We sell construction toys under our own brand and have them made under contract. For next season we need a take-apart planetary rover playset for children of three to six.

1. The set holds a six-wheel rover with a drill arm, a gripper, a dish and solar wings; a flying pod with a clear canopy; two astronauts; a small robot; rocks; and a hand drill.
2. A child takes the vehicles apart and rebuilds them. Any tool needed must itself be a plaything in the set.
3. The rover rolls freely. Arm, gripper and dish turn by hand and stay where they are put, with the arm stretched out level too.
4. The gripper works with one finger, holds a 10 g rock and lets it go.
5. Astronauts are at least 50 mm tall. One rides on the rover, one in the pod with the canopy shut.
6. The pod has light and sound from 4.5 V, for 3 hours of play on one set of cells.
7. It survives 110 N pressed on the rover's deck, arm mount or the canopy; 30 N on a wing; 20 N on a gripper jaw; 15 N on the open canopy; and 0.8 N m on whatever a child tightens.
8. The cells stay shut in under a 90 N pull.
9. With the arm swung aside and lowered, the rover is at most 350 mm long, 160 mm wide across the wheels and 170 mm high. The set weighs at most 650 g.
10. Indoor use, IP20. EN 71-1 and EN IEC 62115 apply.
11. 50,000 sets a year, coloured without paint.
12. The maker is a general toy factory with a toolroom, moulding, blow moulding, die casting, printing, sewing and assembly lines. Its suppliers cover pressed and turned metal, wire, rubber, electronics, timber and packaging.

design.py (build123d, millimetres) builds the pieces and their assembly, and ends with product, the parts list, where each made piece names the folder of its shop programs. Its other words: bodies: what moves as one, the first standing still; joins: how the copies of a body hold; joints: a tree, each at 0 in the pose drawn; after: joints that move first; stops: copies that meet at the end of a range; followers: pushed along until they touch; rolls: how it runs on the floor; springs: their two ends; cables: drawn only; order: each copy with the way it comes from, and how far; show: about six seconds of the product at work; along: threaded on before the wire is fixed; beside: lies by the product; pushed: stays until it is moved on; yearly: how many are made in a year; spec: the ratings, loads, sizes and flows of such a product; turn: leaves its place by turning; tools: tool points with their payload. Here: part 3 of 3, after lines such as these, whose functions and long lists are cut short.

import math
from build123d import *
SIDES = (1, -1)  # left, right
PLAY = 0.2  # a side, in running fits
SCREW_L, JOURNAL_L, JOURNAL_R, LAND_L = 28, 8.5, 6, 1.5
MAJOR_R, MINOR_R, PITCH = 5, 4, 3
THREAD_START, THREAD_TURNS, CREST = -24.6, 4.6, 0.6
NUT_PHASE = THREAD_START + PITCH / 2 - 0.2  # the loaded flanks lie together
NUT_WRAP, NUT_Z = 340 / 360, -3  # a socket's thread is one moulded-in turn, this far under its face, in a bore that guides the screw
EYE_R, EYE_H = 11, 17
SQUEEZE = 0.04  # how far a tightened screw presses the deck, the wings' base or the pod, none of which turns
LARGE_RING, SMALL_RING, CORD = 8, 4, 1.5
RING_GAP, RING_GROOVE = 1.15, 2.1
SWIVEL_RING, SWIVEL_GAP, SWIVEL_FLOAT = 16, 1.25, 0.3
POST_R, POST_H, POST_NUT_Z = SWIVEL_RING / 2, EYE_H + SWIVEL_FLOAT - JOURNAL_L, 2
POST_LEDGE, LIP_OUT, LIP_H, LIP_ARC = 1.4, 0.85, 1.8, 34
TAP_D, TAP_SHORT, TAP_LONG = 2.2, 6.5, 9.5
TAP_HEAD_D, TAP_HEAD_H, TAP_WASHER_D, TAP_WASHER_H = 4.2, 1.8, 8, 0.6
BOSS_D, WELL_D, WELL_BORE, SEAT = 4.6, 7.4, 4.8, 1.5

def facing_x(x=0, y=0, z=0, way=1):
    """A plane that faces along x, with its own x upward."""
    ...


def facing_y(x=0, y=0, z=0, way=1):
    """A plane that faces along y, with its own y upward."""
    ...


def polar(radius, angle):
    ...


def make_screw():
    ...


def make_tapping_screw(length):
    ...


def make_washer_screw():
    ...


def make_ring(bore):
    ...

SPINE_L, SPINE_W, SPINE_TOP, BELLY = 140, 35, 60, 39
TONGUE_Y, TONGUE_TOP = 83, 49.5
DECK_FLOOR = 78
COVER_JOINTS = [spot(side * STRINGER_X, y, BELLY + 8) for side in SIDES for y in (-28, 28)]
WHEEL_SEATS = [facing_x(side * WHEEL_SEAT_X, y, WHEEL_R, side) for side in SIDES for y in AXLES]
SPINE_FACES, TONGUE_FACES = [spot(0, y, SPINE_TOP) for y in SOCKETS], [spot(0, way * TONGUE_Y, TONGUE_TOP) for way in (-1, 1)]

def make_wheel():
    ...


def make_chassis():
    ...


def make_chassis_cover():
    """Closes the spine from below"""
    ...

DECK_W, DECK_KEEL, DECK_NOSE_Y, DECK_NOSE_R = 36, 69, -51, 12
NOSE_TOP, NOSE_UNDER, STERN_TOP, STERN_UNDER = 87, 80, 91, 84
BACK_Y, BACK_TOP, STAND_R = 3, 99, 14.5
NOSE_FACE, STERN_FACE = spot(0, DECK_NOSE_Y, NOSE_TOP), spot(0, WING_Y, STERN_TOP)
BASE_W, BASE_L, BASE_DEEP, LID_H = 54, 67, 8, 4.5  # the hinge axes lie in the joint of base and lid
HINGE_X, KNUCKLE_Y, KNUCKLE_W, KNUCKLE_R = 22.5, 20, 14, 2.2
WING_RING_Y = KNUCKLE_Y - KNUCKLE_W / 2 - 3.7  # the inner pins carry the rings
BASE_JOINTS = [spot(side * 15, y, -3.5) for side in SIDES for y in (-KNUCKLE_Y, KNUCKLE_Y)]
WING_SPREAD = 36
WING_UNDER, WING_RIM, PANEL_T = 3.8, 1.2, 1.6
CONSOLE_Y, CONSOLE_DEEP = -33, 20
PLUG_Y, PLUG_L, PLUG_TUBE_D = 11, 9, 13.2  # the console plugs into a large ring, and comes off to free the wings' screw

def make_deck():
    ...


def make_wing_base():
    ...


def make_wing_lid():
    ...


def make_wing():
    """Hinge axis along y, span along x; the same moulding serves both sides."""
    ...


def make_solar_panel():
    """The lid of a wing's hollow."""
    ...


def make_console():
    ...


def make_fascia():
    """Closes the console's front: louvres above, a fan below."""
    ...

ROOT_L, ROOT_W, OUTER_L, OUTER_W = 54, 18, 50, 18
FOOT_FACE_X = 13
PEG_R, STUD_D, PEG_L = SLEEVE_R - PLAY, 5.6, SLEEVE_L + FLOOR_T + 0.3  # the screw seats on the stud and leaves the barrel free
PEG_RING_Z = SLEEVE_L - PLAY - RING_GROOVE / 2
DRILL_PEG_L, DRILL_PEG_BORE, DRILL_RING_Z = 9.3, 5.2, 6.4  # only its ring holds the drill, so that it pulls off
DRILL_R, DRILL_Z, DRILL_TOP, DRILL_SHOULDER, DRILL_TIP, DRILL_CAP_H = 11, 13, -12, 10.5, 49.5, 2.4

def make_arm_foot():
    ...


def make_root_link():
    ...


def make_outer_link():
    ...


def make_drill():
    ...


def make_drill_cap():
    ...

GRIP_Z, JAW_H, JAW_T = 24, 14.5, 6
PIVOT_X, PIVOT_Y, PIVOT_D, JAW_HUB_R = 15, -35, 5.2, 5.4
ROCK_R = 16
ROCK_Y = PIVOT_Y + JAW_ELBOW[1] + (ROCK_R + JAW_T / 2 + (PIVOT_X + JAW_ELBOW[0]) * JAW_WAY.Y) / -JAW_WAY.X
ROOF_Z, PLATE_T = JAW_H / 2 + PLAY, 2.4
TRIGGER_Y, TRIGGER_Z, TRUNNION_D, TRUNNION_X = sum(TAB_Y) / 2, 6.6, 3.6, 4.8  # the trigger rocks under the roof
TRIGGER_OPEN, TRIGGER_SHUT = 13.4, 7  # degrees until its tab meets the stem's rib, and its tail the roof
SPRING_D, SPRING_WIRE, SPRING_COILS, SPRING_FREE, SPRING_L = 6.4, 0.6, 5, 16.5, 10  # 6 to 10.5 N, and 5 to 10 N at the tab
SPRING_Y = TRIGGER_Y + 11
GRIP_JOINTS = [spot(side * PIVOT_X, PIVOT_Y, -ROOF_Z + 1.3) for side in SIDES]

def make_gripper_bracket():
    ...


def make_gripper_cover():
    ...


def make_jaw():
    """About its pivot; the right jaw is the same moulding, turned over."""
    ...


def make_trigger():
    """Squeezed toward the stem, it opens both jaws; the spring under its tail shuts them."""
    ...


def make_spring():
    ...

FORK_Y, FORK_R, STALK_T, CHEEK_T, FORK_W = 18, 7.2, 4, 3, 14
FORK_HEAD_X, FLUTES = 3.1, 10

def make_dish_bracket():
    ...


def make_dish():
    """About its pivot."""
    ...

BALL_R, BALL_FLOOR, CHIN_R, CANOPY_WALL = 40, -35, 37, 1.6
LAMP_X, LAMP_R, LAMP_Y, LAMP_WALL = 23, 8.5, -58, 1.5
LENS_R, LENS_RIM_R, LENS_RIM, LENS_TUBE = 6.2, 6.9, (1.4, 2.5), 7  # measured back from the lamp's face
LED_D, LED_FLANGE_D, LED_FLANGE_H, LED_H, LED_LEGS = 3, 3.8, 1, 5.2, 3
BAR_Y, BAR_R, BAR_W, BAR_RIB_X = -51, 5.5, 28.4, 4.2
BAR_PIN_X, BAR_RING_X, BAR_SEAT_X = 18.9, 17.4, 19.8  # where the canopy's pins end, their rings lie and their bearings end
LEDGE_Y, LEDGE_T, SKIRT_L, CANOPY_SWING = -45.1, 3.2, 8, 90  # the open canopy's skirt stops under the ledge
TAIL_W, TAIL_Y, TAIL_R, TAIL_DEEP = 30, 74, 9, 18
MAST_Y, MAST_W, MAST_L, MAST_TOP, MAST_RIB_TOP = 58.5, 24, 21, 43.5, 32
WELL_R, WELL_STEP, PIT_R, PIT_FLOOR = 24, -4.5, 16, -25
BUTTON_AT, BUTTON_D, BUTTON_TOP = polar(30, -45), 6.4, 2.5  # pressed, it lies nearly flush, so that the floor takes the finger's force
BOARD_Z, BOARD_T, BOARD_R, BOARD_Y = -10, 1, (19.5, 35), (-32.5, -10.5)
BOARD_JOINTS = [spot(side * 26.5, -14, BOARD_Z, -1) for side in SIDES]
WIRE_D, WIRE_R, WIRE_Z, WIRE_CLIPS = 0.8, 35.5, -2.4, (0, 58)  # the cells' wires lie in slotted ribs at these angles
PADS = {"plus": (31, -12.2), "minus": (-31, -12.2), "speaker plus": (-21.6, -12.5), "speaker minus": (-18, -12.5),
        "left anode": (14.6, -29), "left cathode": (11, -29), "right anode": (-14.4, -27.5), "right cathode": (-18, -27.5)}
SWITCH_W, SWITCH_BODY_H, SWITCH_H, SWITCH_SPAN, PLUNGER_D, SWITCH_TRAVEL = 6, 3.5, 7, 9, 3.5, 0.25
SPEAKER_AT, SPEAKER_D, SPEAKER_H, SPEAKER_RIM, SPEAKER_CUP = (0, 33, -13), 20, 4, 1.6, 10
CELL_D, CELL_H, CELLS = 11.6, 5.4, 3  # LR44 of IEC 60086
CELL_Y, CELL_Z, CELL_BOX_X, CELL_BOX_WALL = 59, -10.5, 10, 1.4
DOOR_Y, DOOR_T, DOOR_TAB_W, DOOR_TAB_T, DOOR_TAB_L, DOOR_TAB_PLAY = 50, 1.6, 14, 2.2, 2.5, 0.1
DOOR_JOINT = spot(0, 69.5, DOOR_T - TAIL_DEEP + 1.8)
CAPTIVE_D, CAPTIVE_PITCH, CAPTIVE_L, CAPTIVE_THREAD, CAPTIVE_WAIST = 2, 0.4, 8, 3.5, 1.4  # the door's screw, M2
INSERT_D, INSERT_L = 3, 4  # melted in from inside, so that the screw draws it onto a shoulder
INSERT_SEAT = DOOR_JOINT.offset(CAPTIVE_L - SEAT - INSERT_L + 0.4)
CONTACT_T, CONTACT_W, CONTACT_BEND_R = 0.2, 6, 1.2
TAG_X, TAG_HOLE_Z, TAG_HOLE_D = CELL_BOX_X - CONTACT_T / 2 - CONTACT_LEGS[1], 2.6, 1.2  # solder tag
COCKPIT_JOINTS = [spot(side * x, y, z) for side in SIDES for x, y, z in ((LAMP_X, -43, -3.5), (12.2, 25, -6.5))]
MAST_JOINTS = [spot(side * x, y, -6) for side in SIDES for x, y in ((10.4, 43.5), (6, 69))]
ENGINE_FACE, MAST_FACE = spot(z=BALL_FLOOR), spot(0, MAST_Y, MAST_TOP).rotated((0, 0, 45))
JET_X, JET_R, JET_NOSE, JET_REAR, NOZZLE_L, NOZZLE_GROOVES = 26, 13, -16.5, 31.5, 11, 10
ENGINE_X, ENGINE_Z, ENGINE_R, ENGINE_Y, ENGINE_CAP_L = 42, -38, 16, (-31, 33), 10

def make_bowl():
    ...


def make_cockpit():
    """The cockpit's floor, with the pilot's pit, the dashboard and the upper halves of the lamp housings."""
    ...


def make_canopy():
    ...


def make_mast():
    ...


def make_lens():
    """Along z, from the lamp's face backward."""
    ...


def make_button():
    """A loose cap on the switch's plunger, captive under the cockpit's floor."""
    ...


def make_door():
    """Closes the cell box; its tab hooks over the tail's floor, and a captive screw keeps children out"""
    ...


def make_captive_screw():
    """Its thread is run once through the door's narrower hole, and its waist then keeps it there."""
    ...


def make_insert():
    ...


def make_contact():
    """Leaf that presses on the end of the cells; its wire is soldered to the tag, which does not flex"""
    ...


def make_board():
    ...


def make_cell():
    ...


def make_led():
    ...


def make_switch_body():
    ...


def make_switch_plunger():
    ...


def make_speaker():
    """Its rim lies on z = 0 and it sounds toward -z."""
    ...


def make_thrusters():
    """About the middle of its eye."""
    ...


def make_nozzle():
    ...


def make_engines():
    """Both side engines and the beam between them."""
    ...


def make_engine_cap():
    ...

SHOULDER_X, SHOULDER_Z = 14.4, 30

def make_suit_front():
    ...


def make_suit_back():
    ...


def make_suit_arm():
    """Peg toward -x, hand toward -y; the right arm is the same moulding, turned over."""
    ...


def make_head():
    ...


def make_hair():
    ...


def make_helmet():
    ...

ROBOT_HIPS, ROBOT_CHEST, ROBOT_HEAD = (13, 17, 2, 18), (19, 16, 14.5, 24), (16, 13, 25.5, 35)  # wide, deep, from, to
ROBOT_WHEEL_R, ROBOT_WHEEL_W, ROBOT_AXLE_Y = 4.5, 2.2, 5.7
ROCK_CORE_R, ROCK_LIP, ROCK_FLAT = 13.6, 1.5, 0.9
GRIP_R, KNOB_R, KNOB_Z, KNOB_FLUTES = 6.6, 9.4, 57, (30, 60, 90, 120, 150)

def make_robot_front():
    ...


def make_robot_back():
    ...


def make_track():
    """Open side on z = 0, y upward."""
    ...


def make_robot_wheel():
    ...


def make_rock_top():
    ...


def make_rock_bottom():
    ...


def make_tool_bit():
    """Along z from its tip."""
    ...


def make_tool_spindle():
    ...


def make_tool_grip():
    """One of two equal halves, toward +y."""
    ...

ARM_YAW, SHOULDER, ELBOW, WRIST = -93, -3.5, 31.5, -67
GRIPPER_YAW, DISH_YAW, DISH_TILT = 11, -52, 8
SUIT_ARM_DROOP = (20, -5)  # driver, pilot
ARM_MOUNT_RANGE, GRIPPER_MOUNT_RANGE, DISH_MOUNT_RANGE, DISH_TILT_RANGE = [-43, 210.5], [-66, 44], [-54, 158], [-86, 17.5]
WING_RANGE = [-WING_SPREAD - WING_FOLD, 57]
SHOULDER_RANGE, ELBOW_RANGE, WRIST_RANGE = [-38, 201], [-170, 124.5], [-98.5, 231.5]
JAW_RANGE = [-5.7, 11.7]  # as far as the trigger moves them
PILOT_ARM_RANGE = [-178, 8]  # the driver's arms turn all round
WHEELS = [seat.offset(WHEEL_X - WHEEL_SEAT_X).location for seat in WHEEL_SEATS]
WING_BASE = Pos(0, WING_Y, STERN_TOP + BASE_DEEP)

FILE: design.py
WINGS = [WING_BASE * Rot(0, 0, 90 - 90 * side) * Pos(HINGE_X, 0) * Rot(0, -WING_SPREAD, 0) for side in SIDES]
CONSOLE_PLACE = WING_BASE * Pos(0, CONSOLE_Y, LID_H)
FOOT = Pos(0, DECK_NOSE_Y, NOSE_TOP) * Rot(0, 0, ARM_YAW)
ROOT = FOOT * Plane((FOOT_FACE_X, 0, EYE_H / 2), x_dir=(0, -1, 0), z_dir=(-1, 0, 0)).location * Rot(0, 0, SHOULDER)
OUTER = ROOT * Pos(ROOT_L, 0) * Rot(0, 0, ELBOW)
DRILL = OUTER * Pos(OUTER_L, 0) * Rot(0, 0, WRIST)
DRILL_CAP = DRILL * facing_x(DRILL_TOP + DRILL_CAP_H, 0, -DRILL_Z, -1).location
GRIPPER = Pos(0, -TONGUE_Y, GRIP_Z) * Rot(0, 0, GRIPPER_YAW)
JAWS = [GRIPPER * Pos(side * PIVOT_X, PIVOT_Y) * Rot(0, 90 - 90 * side, 0) for side in SIDES]
SPRING, TRIGGER = GRIPPER * Pos(0, SPRING_Y, -ROOF_Z), GRIPPER * Pos(0, TRIGGER_Y, TRIGGER_Z)
ROCKS = [GRIPPER * Pos(0, ROCK_Y), Pos(-1, -208, ROCK_R - ROCK_FLAT) * Rot(0, 0, 100)]
FORK = Pos(0, TONGUE_Y, TONGUE_TOP) * Rot(0, 0, DISH_YAW)
DISH = FORK * Pos(0, FORK_Y, EYE_H / 2) * Rot(DISH_TILT, 0, 0)
POD = Pos(-287, -42, ENGINE_R - ENGINE_Z) * Rot(0, 0, 25)
JETS = POD * Pos(0, MAST_Y, MAST_TOP + EYE_H / 2)
NOZZLES = [JETS * facing_y(side * JET_X, JET_REAR).location for side in SIDES]
ENGINE_CAPS = [POD * facing_y(side * ENGINE_X, ENGINE_Y[1], ENGINE_Z).location for side in SIDES]
LENSES = [POD * facing_y(side * LAMP_X, LAMP_Y).location for side in SIDES]
LEDS = [POD * facing_y(side * LAMP_X, LAMP_Y + LENS_TUBE + LED_FLANGE_H, 0, -1).location for side in SIDES]
SWITCH_TURN = 45
SWITCH = POD * Pos(*BUTTON_AT, BOARD_Z + BOARD_T) * Rot(0, 0, SWITCH_TURN)
CONTACTS = [POD * Pos(0, CELL_Y) * Rot(0, 0, 90 - 90 * side) for side in SIDES]
CELL_PLACES = [POD * facing_x((CELLS / 2 - k) * CELL_H, CELL_Y, CELL_Z, -1).location for k in range(CELLS)]
CREW = [Pos(0, 0, DECK_FLOOR), POD * Pos(0, 0, PIT_FLOOR)]
SUIT_ARMS = [man * Pos(side * SHOULDER_X, 0, SHOULDER_Z) * Rot(droop, 90 - 90 * side, 0)
             for man, droop in zip(CREW, SUIT_ARM_DROOP) for side in SIDES]
ROBOT = Pos(92, -171) * Rot(0, 0, -7)
TRACKS = [ROBOT * Plane((side * ROBOT_HIPS[0] / 2, 0, 0), x_dir=(0, side, 0), z_dir=(side, 0, 0)).location for side in SIDES]
TOOL = Pos(-75, -205, KNOB_R) * Rot(0, 0, 55) * Rot(0, 90 - 7.6, 0) * Rot(0, 0, 90) * Pos(0, 0, -KNOB_Z)
ROBOT_WHEELS = [track * Pos(way * ROBOT_AXLE_Y, ROBOT_WHEEL_R, PLAY) for track in TRACKS for way in SIDES]
SWIVELS = {"mast": POD * MAST_FACE.location, "gripper": TONGUE_FACES[0].location, "dish": TONGUE_FACES[1].location, "arm": NOSE_FACE.location}
# Each upright screw: its socket's face, and the heights of the thread and of the screw's flange over that face
UPRIGHT_SCREWS = {"deck": (SPINE_FACES[1].location, NUT_Z, DECK_FLOOR - SPINE_TOP - SQUEEZE),
                  "pod": (POD * ENGINE_FACE.location, NUT_Z, PIT_FLOOR - BALL_FLOOR - SQUEEZE),
                  **{name: (face, POST_NUT_Z, POST_H + JOURNAL_L) for name, face in SWIVELS.items()},
                  "wing": (STERN_FACE.location, NUT_Z, EYE_H - SQUEEZE)}
SCREW_PLACES = [*(seat.location for seat in WHEEL_SEATS),
                *(face * Pos(0, 0, high) * Rot(0, 0, (high + NUT_PHASE - thread) / PITCH * 360) for face, thread, high in UPRIGHT_SCREWS.values())]
RED_SCREWS, TEAL_SCREWS = SCREW_PLACES[:9], SCREW_PLACES[9:]


def driven(place, joints, seat=SEAT):
    """Places of the tapping screws of these joints."""
    return [place * joint.offset(-seat).location * Rot(180, 0, 0) for joint in joints]


SHORT_SCREWS = {"cover": driven(Pos(), COVER_JOINTS), "wings": driven(WING_BASE, BASE_JOINTS), "board": driven(POD, BOARD_JOINTS, BOARD_T),
                "cockpit": driven(POD, COCKPIT_JOINTS), "mast": driven(POD, MAST_JOINTS)}
LONG_SCREWS = {"gripper": driven(GRIPPER, GRIP_JOINTS, SEAT + 0.5), "dish": [FORK * facing_x(FORK_HEAD_X, FORK_Y, EYE_H / 2).location]}
ARM_PIVOTS = [ROOT * Pos(x, 0) * Rot(180, 0, 0) for x in (0, ROOT_L)]  # shoulder and elbow, looking along their pegs
SWIVEL_RINGS = [face * Pos(0, 0, POST_LEDGE + RING_GROOVE / 2) for face in SWIVELS.values()]
LARGE_RINGS = [*(pivot * Pos(0, 0, PEG_RING_Z) for pivot in ARM_PIVOTS), DRILL * Pos(0, 0, DRILL_RING_Z),
               WING_BASE * Pos(0, CONSOLE_Y + PLUG_Y, -RING_GROOVE / 2)]
SMALL_RINGS = [*(wing * facing_y(0, way * WING_RING_Y, 0, way).location for wing in WINGS for way in SIDES),
               *(POD * facing_x(side * BAR_RING_X, BAR_Y, 0, side).location for side in SIDES)]

if __name__ == "__main__":
    def copies(piece, places):
        return [place * piece for place in places]

    screw = make_screw()
    assembly = Compound(children=[
        make_chassis(),  # Chassis-1
        make_chassis_cover(),  # Chassis cover-1
        *copies(make_wheel(), WHEELS),  # Wheel
        *copies(screw, RED_SCREWS),  # Red screw
        *copies(screw, TEAL_SCREWS),  # Teal screw
        make_deck(),  # Deck-1
        WING_BASE * make_wing_base(),  # Wing base-1
        WING_BASE * make_wing_lid(),  # Wing lid-1
        *copies(make_wing(), WINGS),  # Wing
        *copies(make_solar_panel(), [wing * Pos(0, 0, WING_RIM) for wing in WINGS]),  # Solar panel
        CONSOLE_PLACE * make_console(),  # Console-1
        CONSOLE_PLACE * make_fascia(),  # Fascia-1
        FOOT * make_arm_foot(),  # Arm foot-1
        ROOT * make_root_link(),  # Root link-1
        OUTER * make_outer_link(),  # Outer link-1
        DRILL * make_drill(),  # Drill-1
        DRILL_CAP * make_drill_cap(),  # Drill cap-1
        GRIPPER * make_gripper_bracket(),  # Gripper bracket-1
        GRIPPER * make_gripper_cover(),  # Gripper cover-1
        *copies(make_jaw(), JAWS),  # Jaw
        GRIPPER * make_trigger(),  # Trigger-1
        SPRING * make_spring(),  # Spring-1
        FORK * make_dish_bracket(),  # Dish bracket-1
        DISH * make_dish(),  # Dish-1
        POD * make_bowl(),  # Bowl-1
        POD * make_cockpit(),  # Cockpit-1
        POD * make_canopy(),  # Canopy-1
        POD * make_mast(),  # Mast-1
        JETS * make_thrusters(),  # Thrusters-1
        *copies(make_nozzle(), NOZZLES),  # Nozzle
        POD * make_engines(),  # Engines-1
        *copies(make_engine_cap(), ENGINE_CAPS),  # Engine cap
        *copies(make_lens(), LENSES),  # Lens
        *copies(make_led(), LEDS),  # LED
        POD * Pos(0, 0, BOARD_Z) * make_board(),  # Board-1
        SWITCH * make_switch_body(),  # Switch body-1
        SWITCH * make_switch_plunger(),  # Switch plunger-1
        POD * Pos(*BUTTON_AT) * make_button(),  # Button-1
        POD * Pos(*SPEAKER_AT) * make_speaker(),  # Speaker-1
        *copies(make_contact(), CONTACTS),  # Contact
        *copies(make_cell(), CELL_PLACES),  # Cell
        POD * make_door(),  # Door-1
        *copies(make_suit_front(), CREW),  # Suit front
        *copies(make_suit_back(), CREW),  # Suit back
        *copies(make_suit_arm(), SUIT_ARMS),  # Suit arm
        *copies(make_head(), CREW),  # Head
        *copies(make_hair(), CREW),  # Hair
        *copies(make_helmet(), CREW),  # Helmet
        ROBOT * make_robot_front(),  # Robot front-1
        ROBOT * make_robot_back(),  # Robot back-1
        *copies(make_track(), TRACKS),  # Track
        *copies(make_robot_wheel(), ROBOT_WHEELS),  # Robot wheel
        *copies(make_rock_top(), ROCKS),  # Rock top
        *copies(make_rock_bottom(), ROCKS),  # Rock bottom
        TOOL * make_tool_bit(),  # Tool bit-1
        TOOL * make_tool_spindle(),  # Tool spindle-1
        *copies(make_tool_grip(), [TOOL, TOOL * Rot(0, 0, 180)]),  # Tool grip
        *copies(make_tapping_screw(TAP_SHORT), sum(SHORT_SCREWS.values(), [])),  # Short screw
        *copies(make_tapping_screw(TAP_LONG), sum(LONG_SCREWS.values(), [])),  # Long screw
        *copies(make_washer_screw(), [pivot * Pos(0, 0, PEG_L) for pivot in ARM_PIVOTS]),  # Pivot screw
        *copies(make_captive_screw(), driven(POD, [DOOR_JOINT])),  # Door screw
        *copies(make_insert(), driven(POD, [INSERT_SEAT], 0)),  # Insert
        *copies(make_ring(SWIVEL_RING), SWIVEL_RINGS),  # Swivel ring
        *copies(make_ring(LARGE_RING), LARGE_RINGS),  # Large ring
        *copies(make_ring(SMALL_RING), SMALL_RINGS),  # Small ring
    ])


# ---------------------------------------------------------------- product

UP, DOWN, LEFT, RIGHT, FORE, AFT = (0, 0, 1), (0, 0, -1), (1, 0, 0), (-1, 0, 0), (0, -1, 0), (0, 1, 0)
NAVY, YELLOW, RED, TEAL, WHITE = "#23264a plastic", "#f0be14 plastic", "#d4141e plastic", "#55c2ac plastic", "#ececea plastic"
FINISHES = {
    NAVY: ("Chassis", "Chassis cover", "Thrusters", "Nozzle", "Fascia"),
    YELLOW: ("Wheel", "Dish bracket", "Dish", "Robot front", "Robot back", "Track"),
    RED: ("Red screw", "Deck", "Arm foot", "Root link", "Outer link", "Tool spindle"),
    TEAL: ("Teal screw", "Gripper bracket", "Gripper cover", "Jaw", "Trigger"),
    WHITE: ("Wing base", "Wing lid", "Wing", "Console", "Drill", "Drill cap", "Bowl", "Cockpit", "Mast", "Engines", "Engine cap", "Button", "Door",
            "Suit front", "Suit back", "Suit arm", "Tool bit", "Tool grip"),
    "#0f3f7c plastic": ("Solar panel",), "#4b6058 plastic": ("Rock top", "Rock bottom"), "#f0c4b4 plastic": ("Head",), "#55434a plastic": ("Hair",),
    "#8fdcd2 clear": ("Canopy",), "clear": ("Helmet",), "#ff9a10 clear": ("Lens",), "zinc steel": ("Spring",), "nickel": ("Contact",),
    "green": ("Board",), "black plastic": ("Robot wheel",)}
MATERIALS = {"Canopy": "PC", "Helmet": "PC", "Lens": "PC", "Spring": "stainless steel 304", "Contact": "stainless spring steel 301", "Board": "FR4",
             "Suit arm": "TPE"}

BOUGHT = {
    "Short screw": {"bought": f"TAPPING {TAP_D}x{TAP_SHORT}"}, "Long screw": {"bought": f"TAPPING {TAP_D}x{TAP_LONG}"},
    "Pivot screw": {"bought": f"washer-head tapping screw {TAP_D} x {TAP_SHORT}, head {TAP_WASHER_D}", "finish": "blackened steel", "material": "steel",
                    "grams": 0.5, "threads": [{"male": True, "d": TAP_D, "pitch": -1, "from": [0, 0, 0], "to": [0, 0, -TAP_SHORT]}]},
    "Door screw": {"bought": f"captive pan head screw M{CAPTIVE_D} x {CAPTIVE_L}", "finish": "zinc steel", "material": "steel", "grams": 0.25,
                   "threads": [{"male": True, "d": CAPTIVE_D, "pitch": CAPTIVE_PITCH, "from": [0, 0, CAPTIVE_THREAD - CAPTIVE_L], "to": [0, 0, -CAPTIVE_L]}]},
    "Insert": {"bought": f"INSERT M{CAPTIVE_D}x{INSERT_L}"},
    "Swivel ring": {"bought": f"ORING {SWIVEL_RING}x{CORD}"},
    "Large ring": {"bought": f"ORING {LARGE_RING}x{CORD}"}, "Small ring": {"bought": f"ORING {SMALL_RING}x{CORD}"},
    "Cell": {"bought": "LR44 alkaline button cell 1.5 V", "finish": "nickel", "material": "steel", "grams": 2},
    "LED": {"bought": "LED 3 mm amber 2 V 20 mA", "finish": "#ffb020 clear", "material": "epoxy", "grams": 0.1},
    "Speaker": {"bought": "speaker 20 x 4, 100 ohm 0.25 W", "finish": "black plastic", "material": "steel", "grams": 2.5},
    "Switch body": {"bought": "tact switch 6 x 6 x 7 SMD, 12 V 50 mA", "finish": "black plastic", "material": "PA6", "grams": 0.2},
    "Switch plunger": {"bought": "tact switch 6 x 6 x 7 SMD, 12 V 50 mA", "finish": "black plastic", "material": "PA6", "grams": 0.1}}
PIECES = {name: {"folder": "screw" if name.endswith("screw") else name.lower().replace(" ", "_"), "material": MATERIALS.get(name, "ABS"),
                 "finish": finish}
          for finish, names in FINISHES.items() for name in names}
PIECES["Contact"]["flexible"] = True


def point(place, *local):
    return [round(v, 4) for v in (place * Pos(*local)).position]


def way(place, local=UP):
    return [round(v, 6) for v in (Rot(place.orientation) * Pos(local)).position]


def named(name, count=1, first=1):
    return [f"{name}-{k}" for k in range(first, first + count)]

def share(kind, groups, group):
    """The names of one group's copies."""
    before = list(groups)[:list(groups).index(group)]
    return named(kind, len(groups[group]), 1 + sum(len(groups[g]) for g in before))


def short(group):
    return share("Short screw", SHORT_SCREWS, group)


def long(group):
    return share("Long screw", LONG_SCREWS, group)


def joint(name, kind, on, place, axis=UP, **words):
    """A joint that moves the body of its own name."""
    return {"name": name, "type": kind, "on": on, "moves": name, "at": point(place), "axis": way(place, axis), **words}


def put(copies, source=None, travel=30, place=Pos(), **words):
    step = {"put": [copies] if isinstance(copies, str) else copies, **words}
    return {**step, "from": way(place, source), "travel": travel} if source else step


def group(name, *steps):
    return {"group": name, "steps": list(steps)}


WHEEL_NAMES = [f"{side} {axle} wheel" for side in ("left", "right") for axle in ("front", "middle", "rear")]
WING_NAMES, JAW_NAMES, MEN = ("left wing", "right wing"), ("left jaw", "right jaw"), ("driver", "pilot")
ARM_NAMES = [f"{man} {side} arm" for man in MEN for side in ("left", "right")]
TOY_SCREWS = dict(zip([*named("Red screw", 9), *named("Teal screw", 4)], zip(
    [f"{what} screw" for what in (*WHEEL_NAMES, *UPRIGHT_SCREWS)], SCREW_PLACES)))
UNDERFOOT = {"deck screw": {"driver": 30}, "pod screw": {"canopy": CANOPY_SWING, "pilot": 30}, "gripper screw": {"arm mount": -ARM_YAW}}
SCREW_TURNS = {"left": 1310, "right": 1310,  # degrees until the thread lets go
               **{name: round((thread - high - THREAD_START + 0.75 * PITCH) / PITCH * 360) for name, (face, thread, high) in UPRIGHT_SCREWS.items()}}
ROBOT_WHEEL_NAMES = [f"robot wheel {k}" for k in range(1, len(ROBOT_WHEELS) + 1)]


def screwed(copy):
    place = TOY_SCREWS[copy][1]
    return put(copy, UP, SCREW_L + 2, place, lead=PITCH, at=point(place))


def man(k):
    """An astronaut's own pieces."""
    return [f"{name}-{k + 1}" for name in ("Suit back", "Suit front", "Head", "Hair", "Helmet")]


def dressed(k):
    back, front, head, hair, helmet = man(k)
    return group(MEN[k], put(back), put([*named("Suit arm", 2, 2 * k + 1), head], FORE, 30, CREW[k]), put(front, FORE, 40, CREW[k]), put(hair, UP),
                 put(helmet, UP))


def pod_put(copies, source=UP, travel=30, **words):
    return put(copies, source, travel, POD, **words)


def wire(colour, *points):
    return {"d": WIRE_D, "finish": f"{colour} plastic", "through": [["pod", point(POD, *p), way(POD, (Vector(b) - Vector(a)).normalized())]
                                                                    for p, a, b in zip(points, [points[0], *points], [*points[1:], points[-1]])]}


def round_pit(radius, z, *angles):
    return [(*polar(radius, angle), z) for angle in angles]


def pad(name):
    return (*PADS[name], BOARD_Z + BOARD_T)


def cell_wire(side, colour, name):
    run = [(TAG_X + CONTACT_T, CELL_Y, TAG_HOLE_Z), (4.5, CELL_Y - 2, TAG_HOLE_Z), (5, 53, 0.6), (4.5, 49.5, -1.9), (4.5, 41, WIRE_Z),
           *round_pit(WIRE_R, WIRE_Z, 72, WIRE_CLIPS[1], 44, 29, 14, WIRE_CLIPS[0]), (34.3, -6.5, -3), (32, -11, -5)]
    return wire(colour, *[(side * x, y, z) for x, y, z in run], pad(name))


def speaker_wire(side, name):
    top, radius = SPEAKER_AT[2] + 3.2, 21.8 + 0.8 * side
    return wire("blue", (-1.2 * side, SPEAKER_AT[1] - 6.2, top), *round_pit(radius, -8.4, 100, 120, 140, 160, 180), (*polar(radius, 200), -7.4),
                pad(name))


def lamp_wire(side, lead, colour, name):
    """Both wires of a lamp pass the collar in its housing on the outer side."""
    x, end = side * LAMP_X + lead * 1.25, LAMP_Y + LENS_TUBE + LED_FLANGE_H + LED_LEGS
    beside, low = side * (LAMP_X + 4.7), -1.6 + 0.6 * side * lead
    px, py, pz = pad(name)
    return wire(colour, (x, end - 1.5, -0.3), (side * (LAMP_X + 3), end - 0.8, low), (beside, -44, low), (beside - side, -38.5, low),
                ((side * LAMP_X + px) / 2 + side, -32, low - 1.5), (px, py, pz))


POD_COPIES = ["Engines-1", "Bowl-1", "Cockpit-1", "Mast-1", "Board-1", "Switch body-1", "Speaker-1", "Door-1", "Door screw-1", "Insert-1",
              "Swivel ring-1",
              *(copy for name in ("Engine cap", "Lens", "LED", "Contact") for copy in named(name, 2)), *named("Cell", CELLS),
              *(copy for name in ("board", "cockpit", "mast") for copy in short(name))]
ROBOT_COPIES, TOOL_COPIES = ["Robot back-1", "Robot front-1", *named("Track", 2)], ["Tool spindle-1", "Tool bit-1", *named("Tool grip", 2)]

product = {
    "name": "Take-apart planetary rover playset",
    "yearly": 50000,
    "pieces": {**PIECES, **BOUGHT},
    "bodies": {
        "chassis": ["Chassis-1"],
        **{name: [copy] for name, copy in zip(WHEEL_NAMES, named("Wheel", 6))},
        **{name: [copy] for copy, (name, place) in TOY_SCREWS.items()},
        "arm mount": ["Arm foot-1", "Large ring-1", "Pivot screw-1"], "shoulder": ["Root link-1"],
        "elbow": ["Outer link-1", "Large ring-2", "Pivot screw-2"], "wrist": ["Drill-1", "Drill cap-1", "Large ring-3"],
        "console": ["Console-1", "Fascia-1"],
        "gripper mount": ["Gripper bracket-1", "Gripper cover-1", *long("gripper")], "trigger": ["Trigger-1"], "rock": ["Rock top-1", "Rock bottom-1"],
        **{name: [copy] for name, copy in zip(JAW_NAMES, named("Jaw", 2))},
        "dish mount": ["Dish bracket-1", *long("dish")], "dish tilt": ["Dish-1"],
        **{name: [f"Wing-{k}", f"Solar panel-{k}", *named("Small ring", 2, 2 * k - 1)] for k, name in enumerate(WING_NAMES, 1)},
        "pod": POD_COPIES, "thrusters": ["Thrusters-1", *named("Nozzle", 2)], "canopy": ["Canopy-1", *named("Small ring", 2, 5)],
        "button": ["Button-1", "Switch plunger-1"],
        "robot": ROBOT_COPIES, **{name: [copy] for name, copy in zip(ROBOT_WHEEL_NAMES, named("Robot wheel", 4))},
        **{name: man(k) for k, name in enumerate(MEN)},
        **{name: [copy] for name, copy in zip(ARM_NAMES, named("Suit arm", 4))}},
    "joins": [
        ["Fascia-1", "Console-1", "glue"], ["Drill cap-1", "Drill-1", "glue"],
        ["Switch body-1", "Board-1", "solder"], ["Button-1", "Switch plunger-1", "rests"], ["Speaker-1", "Bowl-1", "glue"],
        ["Insert-1", "Bowl-1", "press"],  # knurled, and melted into its hole
        ["Robot front-1", "Robot back-1", "glue"], ["Tool grip-1", "Tool grip-2", "glue"], ["Tool bit-1", "Tool spindle-1", "glue"],
        ["Tool spindle-1", "Tool grip-1", "glue"],
        *([f"{a}-{k}", f"{b}-{k if same else 1}", "glue"] for k in (1, 2) for a, b, same in (
            ("Solar panel", "Wing", True), ("Nozzle", "Thrusters", False), ("Engine cap", "Engines", False), ("LED", "Lens", True),
            ("Lens", "Bowl", False), ("Suit front", "Suit back", True), ("Head", "Suit back", True), ("Hair", "Head", True),
            ("Helmet", "Suit back", True), ("Track", "Robot back", False), ("Rock top", "Rock bottom", True)))],
    "joints": [
        *(joint(name, "hinge", "chassis", Pos(place.position), LEFT) for name, place in zip(WHEEL_NAMES, WHEELS)),
        joint("pod", "slide", "chassis", POD, range=[0, 60], loose=True),  # a free toy on the floor, with no tie to the rover
        joint("robot", "slide", "chassis", ROBOT, range=[0, 60], loose=True),  # likewise
        *(joint(name, "hinge", "robot", place) for name, place in zip(ROBOT_WHEEL_NAMES, ROBOT_WHEELS)),
        *(joint(name, "screw", "pod" if name in ("pod screw", "mast screw") else "chassis", place, pitch=PITCH,
                range=[0, SCREW_TURNS[name.split()[0]]], comes_out=True,
                **({"after": UNDERFOOT[name]} if name in UNDERFOOT else {})) for name, place in TOY_SCREWS.values()),
        joint("arm mount", "hinge", "chassis", FOOT, range=ARM_MOUNT_RANGE, holds_by=["Swivel ring-4", "Arm foot-1"]),
        joint("shoulder", "hinge", "arm mount", ROOT, range=SHOULDER_RANGE, holds_by=["Large ring-1", "Root link-1"]),
        joint("elbow", "hinge", "shoulder", OUTER, range=ELBOW_RANGE, after={"shoulder": 90}, holds_by=["Large ring-2", "Root link-1"]),
        joint("wrist", "turn-slide", "elbow", DRILL, range={"turn": WRIST_RANGE, "slide": [-12, 0]}, comes_out=True,
              holds_by=["Large ring-3", "Outer link-1"]),
        joint("console", "slide", "chassis", CONSOLE_PLACE * Pos(0, PLUG_Y), range=[0, 12], comes_out=True, holds_by=["Large ring-4", "Console-1"]),
        joint("gripper mount", "hinge", "chassis", GRIPPER, range=GRIPPER_MOUNT_RANGE, holds_by=["Swivel ring-2", "Gripper bracket-1"]),
        joint("trigger", "hinge", "gripper mount", TRIGGER, RIGHT, range=[-TRIGGER_SHUT, TRIGGER_OPEN]),
        *(joint(name, "hinge", "gripper mount", place, range=JAW_RANGE) for name, place in zip(JAW_NAMES, JAWS)),
        joint("rock", "slide", "gripper mount", ROCKS[0], range=[0, 2 * ROCK_R], loose=True),
        joint("dish mount", "hinge", "chassis", FORK, range=DISH_MOUNT_RANGE, holds_by=["Swivel ring-3", "Dish bracket-1"]),
        joint("dish tilt", "hinge", "dish mount", DISH, LEFT, range=DISH_TILT_RANGE, holds_by=["Dish bracket-1", "Dish-1"]),
        *(joint(name, "hinge", "chassis", place, FORE, range=WING_RANGE, after={"dish mount": -DISH_YAW}, holds_by=[ring, "Wing base-1"])
          for name, place, ring in zip(WING_NAMES, WINGS, named("Small ring", 4)[::2])),
        joint("thrusters", "hinge", "pod", JETS, holds_by=["Swivel ring-1", "Thrusters-1"]),
        joint("canopy", "hinge", "pod", POD * Pos(0, BAR_Y), LEFT, range=[0, CANOPY_SWING], holds_by=["Small ring-5", "Bowl-1"]),
        joint("button", "slide", "pod", SWITCH, DOWN, range=[0, SWITCH_TRAVEL], holds_by=["Switch plunger-1", "Switch body-1"]),
        joint("driver", "slide", "chassis", CREW[0], range=[0, 30], lifts_off=True, comes_out=True),
        joint("pilot", "slide", "pod", CREW[1], range=[0, 30], lifts_off=True, comes_out=True, after={"canopy": CANOPY_SWING}),
        *(joint(name, "hinge", MEN[k // 2], Pos(place.position) * Rot(CREW[k // 2].orientation), LEFT,
                **({"range": PILOT_ARM_RANGE} if "pilot" in name else {}),
                holds_by=[f"Suit arm-{k + 1}", f"Suit back-{k // 2 + 1}"]) for k, (name, place) in enumerate(zip(ARM_NAMES, SUIT_ARMS)))],
    "stops": [
        *({"joint": name, "at": end, "between": pair} for name, ends, pair in (
            ("trigger", (-TRIGGER_SHUT, TRIGGER_OPEN), ["Trigger-1", "Gripper bracket-1"]),
            ("canopy", (0, CANOPY_SWING), ["Canopy-1", "Bowl-1"]), ("button", (SWITCH_TRAVEL,), ["Switch plunger-1", "Switch body-1"]),
            ("left wing", WING_RANGE[:1], ["Wing-1", "Wing base-1"]), ("right wing", WING_RANGE[:1], ["Wing-2", "Wing base-1"]),
            ("pilot left arm", PILOT_ARM_RANGE, ["Suit arm-3", "Cockpit-1"]), ("pilot right arm", PILOT_ARM_RANGE, ["Suit arm-4", "Cockpit-1"]))
          for end in ends)],
    "followers": [{"joint": name, "between": [jaw, "Trigger-1"], "pushed": True} for name, jaw in zip(JAW_NAMES, named("Jaw", 2))],
    "springs": [{"copy": "Spring-1", "from": ["gripper mount", point(SPRING)], "to": ["trigger", point(SPRING, 0, 0, SPRING_L)]}],
    "rolls": {"along": FORE, "wheels": [list(pair) for pair in zip(WHEEL_NAMES, named("Wheel", 6))]},
    "beside": [*ROBOT_COPIES, *named("Robot wheel", 4), *TOOL_COPIES, "Rock top-2", "Rock bottom-2"],
    # One rail, 4.5 V from three LR44 cells, 18 mA in play and 45 mA at most, through the two contacts and the red and black wires to the board,
    # where a resettable fuse of 100 mA and a diode against reversed cells come first.
    # The button wakes the controller; two of its pins flash the lamps through 560 ohm (4 mA each, in turn, yellow and white wires),
    # and a third switches the 100 ohm speaker through a transistor and 33 ohm (30 mA peak, buffered by 100 uF, blue wires). No axis has a motor.
    # The wires are soldered on the bench, to the board and to the tags, legs and pads, before any of these goes into the bowl.
    "cables": [
        cell_wire(1, "red", "plus"), cell_wire(-1, "black", "minus"), speaker_wire(1, "speaker plus"), speaker_wire(-1, "speaker minus"),
        *(lamp_wire(side, lead, colour, f"{name} {pole}") for side, name in zip(SIDES, ("left", "right"))
          for lead, colour, pole in zip(SIDES, ("yellow", "white"), ("anode", "cathode")))],
    "order": [
        put("Chassis-1"), put(named("Swivel ring", 2, 2), in_place="opened"), put("Chassis cover-1", DOWN), put(short("cover"), DOWN),
        *(step for k, place in enumerate(WHEELS, 1) for step in (put(f"Wheel-{k}", UP, 20, place), screwed(f"Red screw-{k}"))),
        # The bracket lies on its back, and each piece drops into its own seat; the cover's screws then load the spring
        group("gripper", put("Gripper bracket-1"), put("Trigger-1", DOWN, 40), put("Jaw-1", DOWN), put("Jaw-2", DOWN), put("Spring-1", DOWN),
              put("Gripper cover-1", DOWN), put(long("gripper"), DOWN)),
        put("@gripper", UP, 70), screwed("Teal screw-1"),
        group("dish", put("Dish bracket-1"), put("Dish-1", AFT, 20, FORK), put(long("dish"), LEFT, 15, FORK)),
        put("@dish", UP), screwed("Teal screw-2"),
        group("deck", put("Deck-1"), put("Swivel ring-4", in_place="opened")), put("@deck", UP), screwed("Red screw-7"),
        *(group(name, put(f"Wing-{k}"), put(f"Solar panel-{k}", UP, 10, place), put(named("Small ring", 2, 2 * k - 1), in_place="opened"))
          for k, (name, place) in enumerate(zip(WING_NAMES, WINGS), 1)),
        group("console", put("Console-1"), put("Fascia-1", FORE, 10)),
        group("base", put("Wing base-1"), put("Large ring-4", UP, 10)),
        group("wings", put("Wing lid-1"),
              *(put("@" + name, DOWN, 20, turn={"at": point(place), "axis": way(place, AFT), "angle": WING_SPREAD}) for name, place in zip(WING_NAMES, WINGS)),
              put("@base", DOWN), put(short("wings"), DOWN)),
        put("@wings", UP), screwed("Teal screw-4"), put("@console", UP, 15),
        group("drill", put("Drill-1"), put("Drill cap-1", UP, 10, DRILL_CAP), put("Large ring-3", in_place="opened")),
        group("outer link", put("Outer link-1"), put("Large ring-2", DOWN, 10, OUTER)),
        group("arm", put("Arm foot-1"), put("Large ring-1", DOWN, 10, ROOT), put("Root link-1", DOWN, 15, ROOT), put("@outer link", UP, 15, OUTER),
              put(named("Pivot screw", 2), DOWN, 20, ROOT), put("@drill", DOWN, 15, DRILL)),
        put("@arm", UP), screwed("Teal screw-3"),
        dressed(0), put("@driver", UP, 40),
        *(group(f"rock {k}", put(f"Rock bottom-{k}"), put(f"Rock top-{k}", UP)) for k in (1, 2)),
        put("@rock 1", UP), put("@rock 2", UP),
        group("board", put("Board-1"), put(["Switch body-1", "Switch plunger-1"], UP), put("Button-1", UP)),
        *(group(f"lamp {k}", put(f"Lens-{k}"), pod_put(f"LED-{k}", AFT, 10)) for k in (1, 2)),
        group("mast", put("Mast-1"), put("Swivel ring-1", in_place="opened")),
        group("bowl", put("Bowl-1"), put("Insert-1", UP, 15), put("Speaker-1", UP), put(named("Contact", 2), UP), put("@board", UP), put(short("board"), UP),
              put("@lamp 1", UP), put("@lamp 2", UP),
              put("@mast", UP), put(short("mast"), DOWN), *(put(cell, DOWN) for cell in named("Cell", CELLS)),
              put("Door-1", turn={"at": point(POD, 0, DOOR_Y, -TAIL_DEEP), "axis": way(POD, RIGHT), "angle": 12},
                  path=[way(POD, (0, DOOR_TAB_L + 0.6, -0.6)), (0, 0, -10)]), put("Door screw-1", DOWN, 15, lead=CAPTIVE_PITCH, at=point(POD * DOOR_JOINT.location))),
        group("thrusters", put("Thrusters-1"), pod_put(named("Nozzle", 2), AFT, 10)),
        group("engines", put("Engines-1"), pod_put(named("Engine cap", 2), AFT, 10)),
        dressed(1),
        group("canopy", put("Canopy-1"), pod_put("Small ring-5", LEFT, 5), pod_put("Small ring-6", RIGHT, 5)),
        group("pod", put("Cockpit-1"), put("Red screw-8", UP, 60), put("@pilot", UP, 40),
              put("@canopy", turn={"at": point(POD, 0, BAR_Y), "axis": way(POD, LEFT), "angle": CANOPY_SWING},
                  path=[(0, 0, -SMALL_RING / 2 - CORD - 0.3), way(POD, (0, -30, 0))]),
              put("@bowl", DOWN, 80), put(short("cockpit"), DOWN), put("@engines", DOWN, 18, lead=PITCH, at=point(POD)), put("@thrusters", UP),
              screwed("Red screw-9")),
        put("@pod", UP),
        *(group(f"track {k}", put(f"Track-{k}"), put(named("Robot wheel", 2, 2 * k - 1), DOWN, 10, place)) for k, place in enumerate(TRACKS, 1)),
        group("robot", put("Robot back-1"), put("Robot front-1", FORE, 15, ROBOT),
              *(put(f"@track {k}", UP, 10, place) for k, place in enumerate(TRACKS, 1))),
        put("@robot", UP),
        group("tool", put("Tool spindle-1"), put("Tool grip-1", AFT, 15, TOOL), put("Tool grip-2", FORE, 15, TOOL),
              put("Tool bit-1", DOWN, 10, TOOL)),
        put("@tool", UP)],
    "show": [
        {"move": {"roll": -120, "pod": 50, "left wing": 45, "right wing": 45, "shoulder": 55, "elbow": -50, "wrist.turn": 70, "arm mount": 60},
         "light": True, "seconds": 1.5},
        {"move": {"roll": 0, "left wing": 0, "right wing": 0, "arm mount": 0, "shoulder": 20, "elbow": -40, "wrist.turn": 0, "dish mount": 90,
                  "dish tilt": -30, "gripper mount": -35, "thrusters": 30}, "seconds": 1.1},
        {"move": {"shoulder": -11, "elbow": -51, "wrist.turn": 12, "trigger": TRIGGER_OPEN, "driver left arm": -90, "pod": 0, "thrusters": 0}, "seconds": 1.1},
        {"move": {"shoulder": 20, "elbow": -30, "trigger": 0, "gripper mount": 25, "dish mount": 30, "canopy": 85}, "seconds": 1.1},
        {"move": {name: 0 for name in ("arm mount", "shoulder", "elbow", "wrist.turn", "gripper mount", "dish mount", "dish tilt", "canopy",
               "driver left arm")}, "seconds": 1.2}],
    "tools": [{"on": "Drill-1", "at": point(DRILL, DRILL_TIP, 0, -DRILL_Z), "payload_kg": 0},
              {"on": "Gripper bracket-1", "at": point(ROCKS[0]), "payload_kg": 0.01}],
    "spec": {"grams": 545,
             "volts": 1.5 * CELLS, "watts": 0.08, "run_hours": 3, "ip": 20,
             "work": [{"drive": "trigger", "by": "finger", "out": "left jaw", "travel": JAW_RANGE[1] - JAW_RANGE[0], "newtons": 50}],
             # 110 N and 90 N are the compression and tension tests of EN 71-1; the rest is what a child's hand gives
             "loads": [{"on": "Deck-1", "newtons": 110, "way": DOWN, "at": [0, -STAND_R, DECK_FLOOR]},
                       {"on": "Deck-1", "newtons": 110, "way": DOWN, "at": [POST_R - 1, DECK_NOSE_Y, NOSE_TOP + POST_H]},
                       {"on": "Canopy-1", "newtons": 110, "way": DOWN, "at": point(POD, 0, 0, BALL_R)},
                       {"joint": "deck screw", "newton_metres": 0.8}, {"joint": "canopy", "newtons": 15},
                       {"joint": "left wing", "newtons": 30}, {"joint": "left jaw", "newtons": 20},
                       {"on": "Door-1", "newtons": 90, "way": DOWN, "at": point(POD, 0, DOOR_Y + 1, -TAIL_DEEP)}]},
}
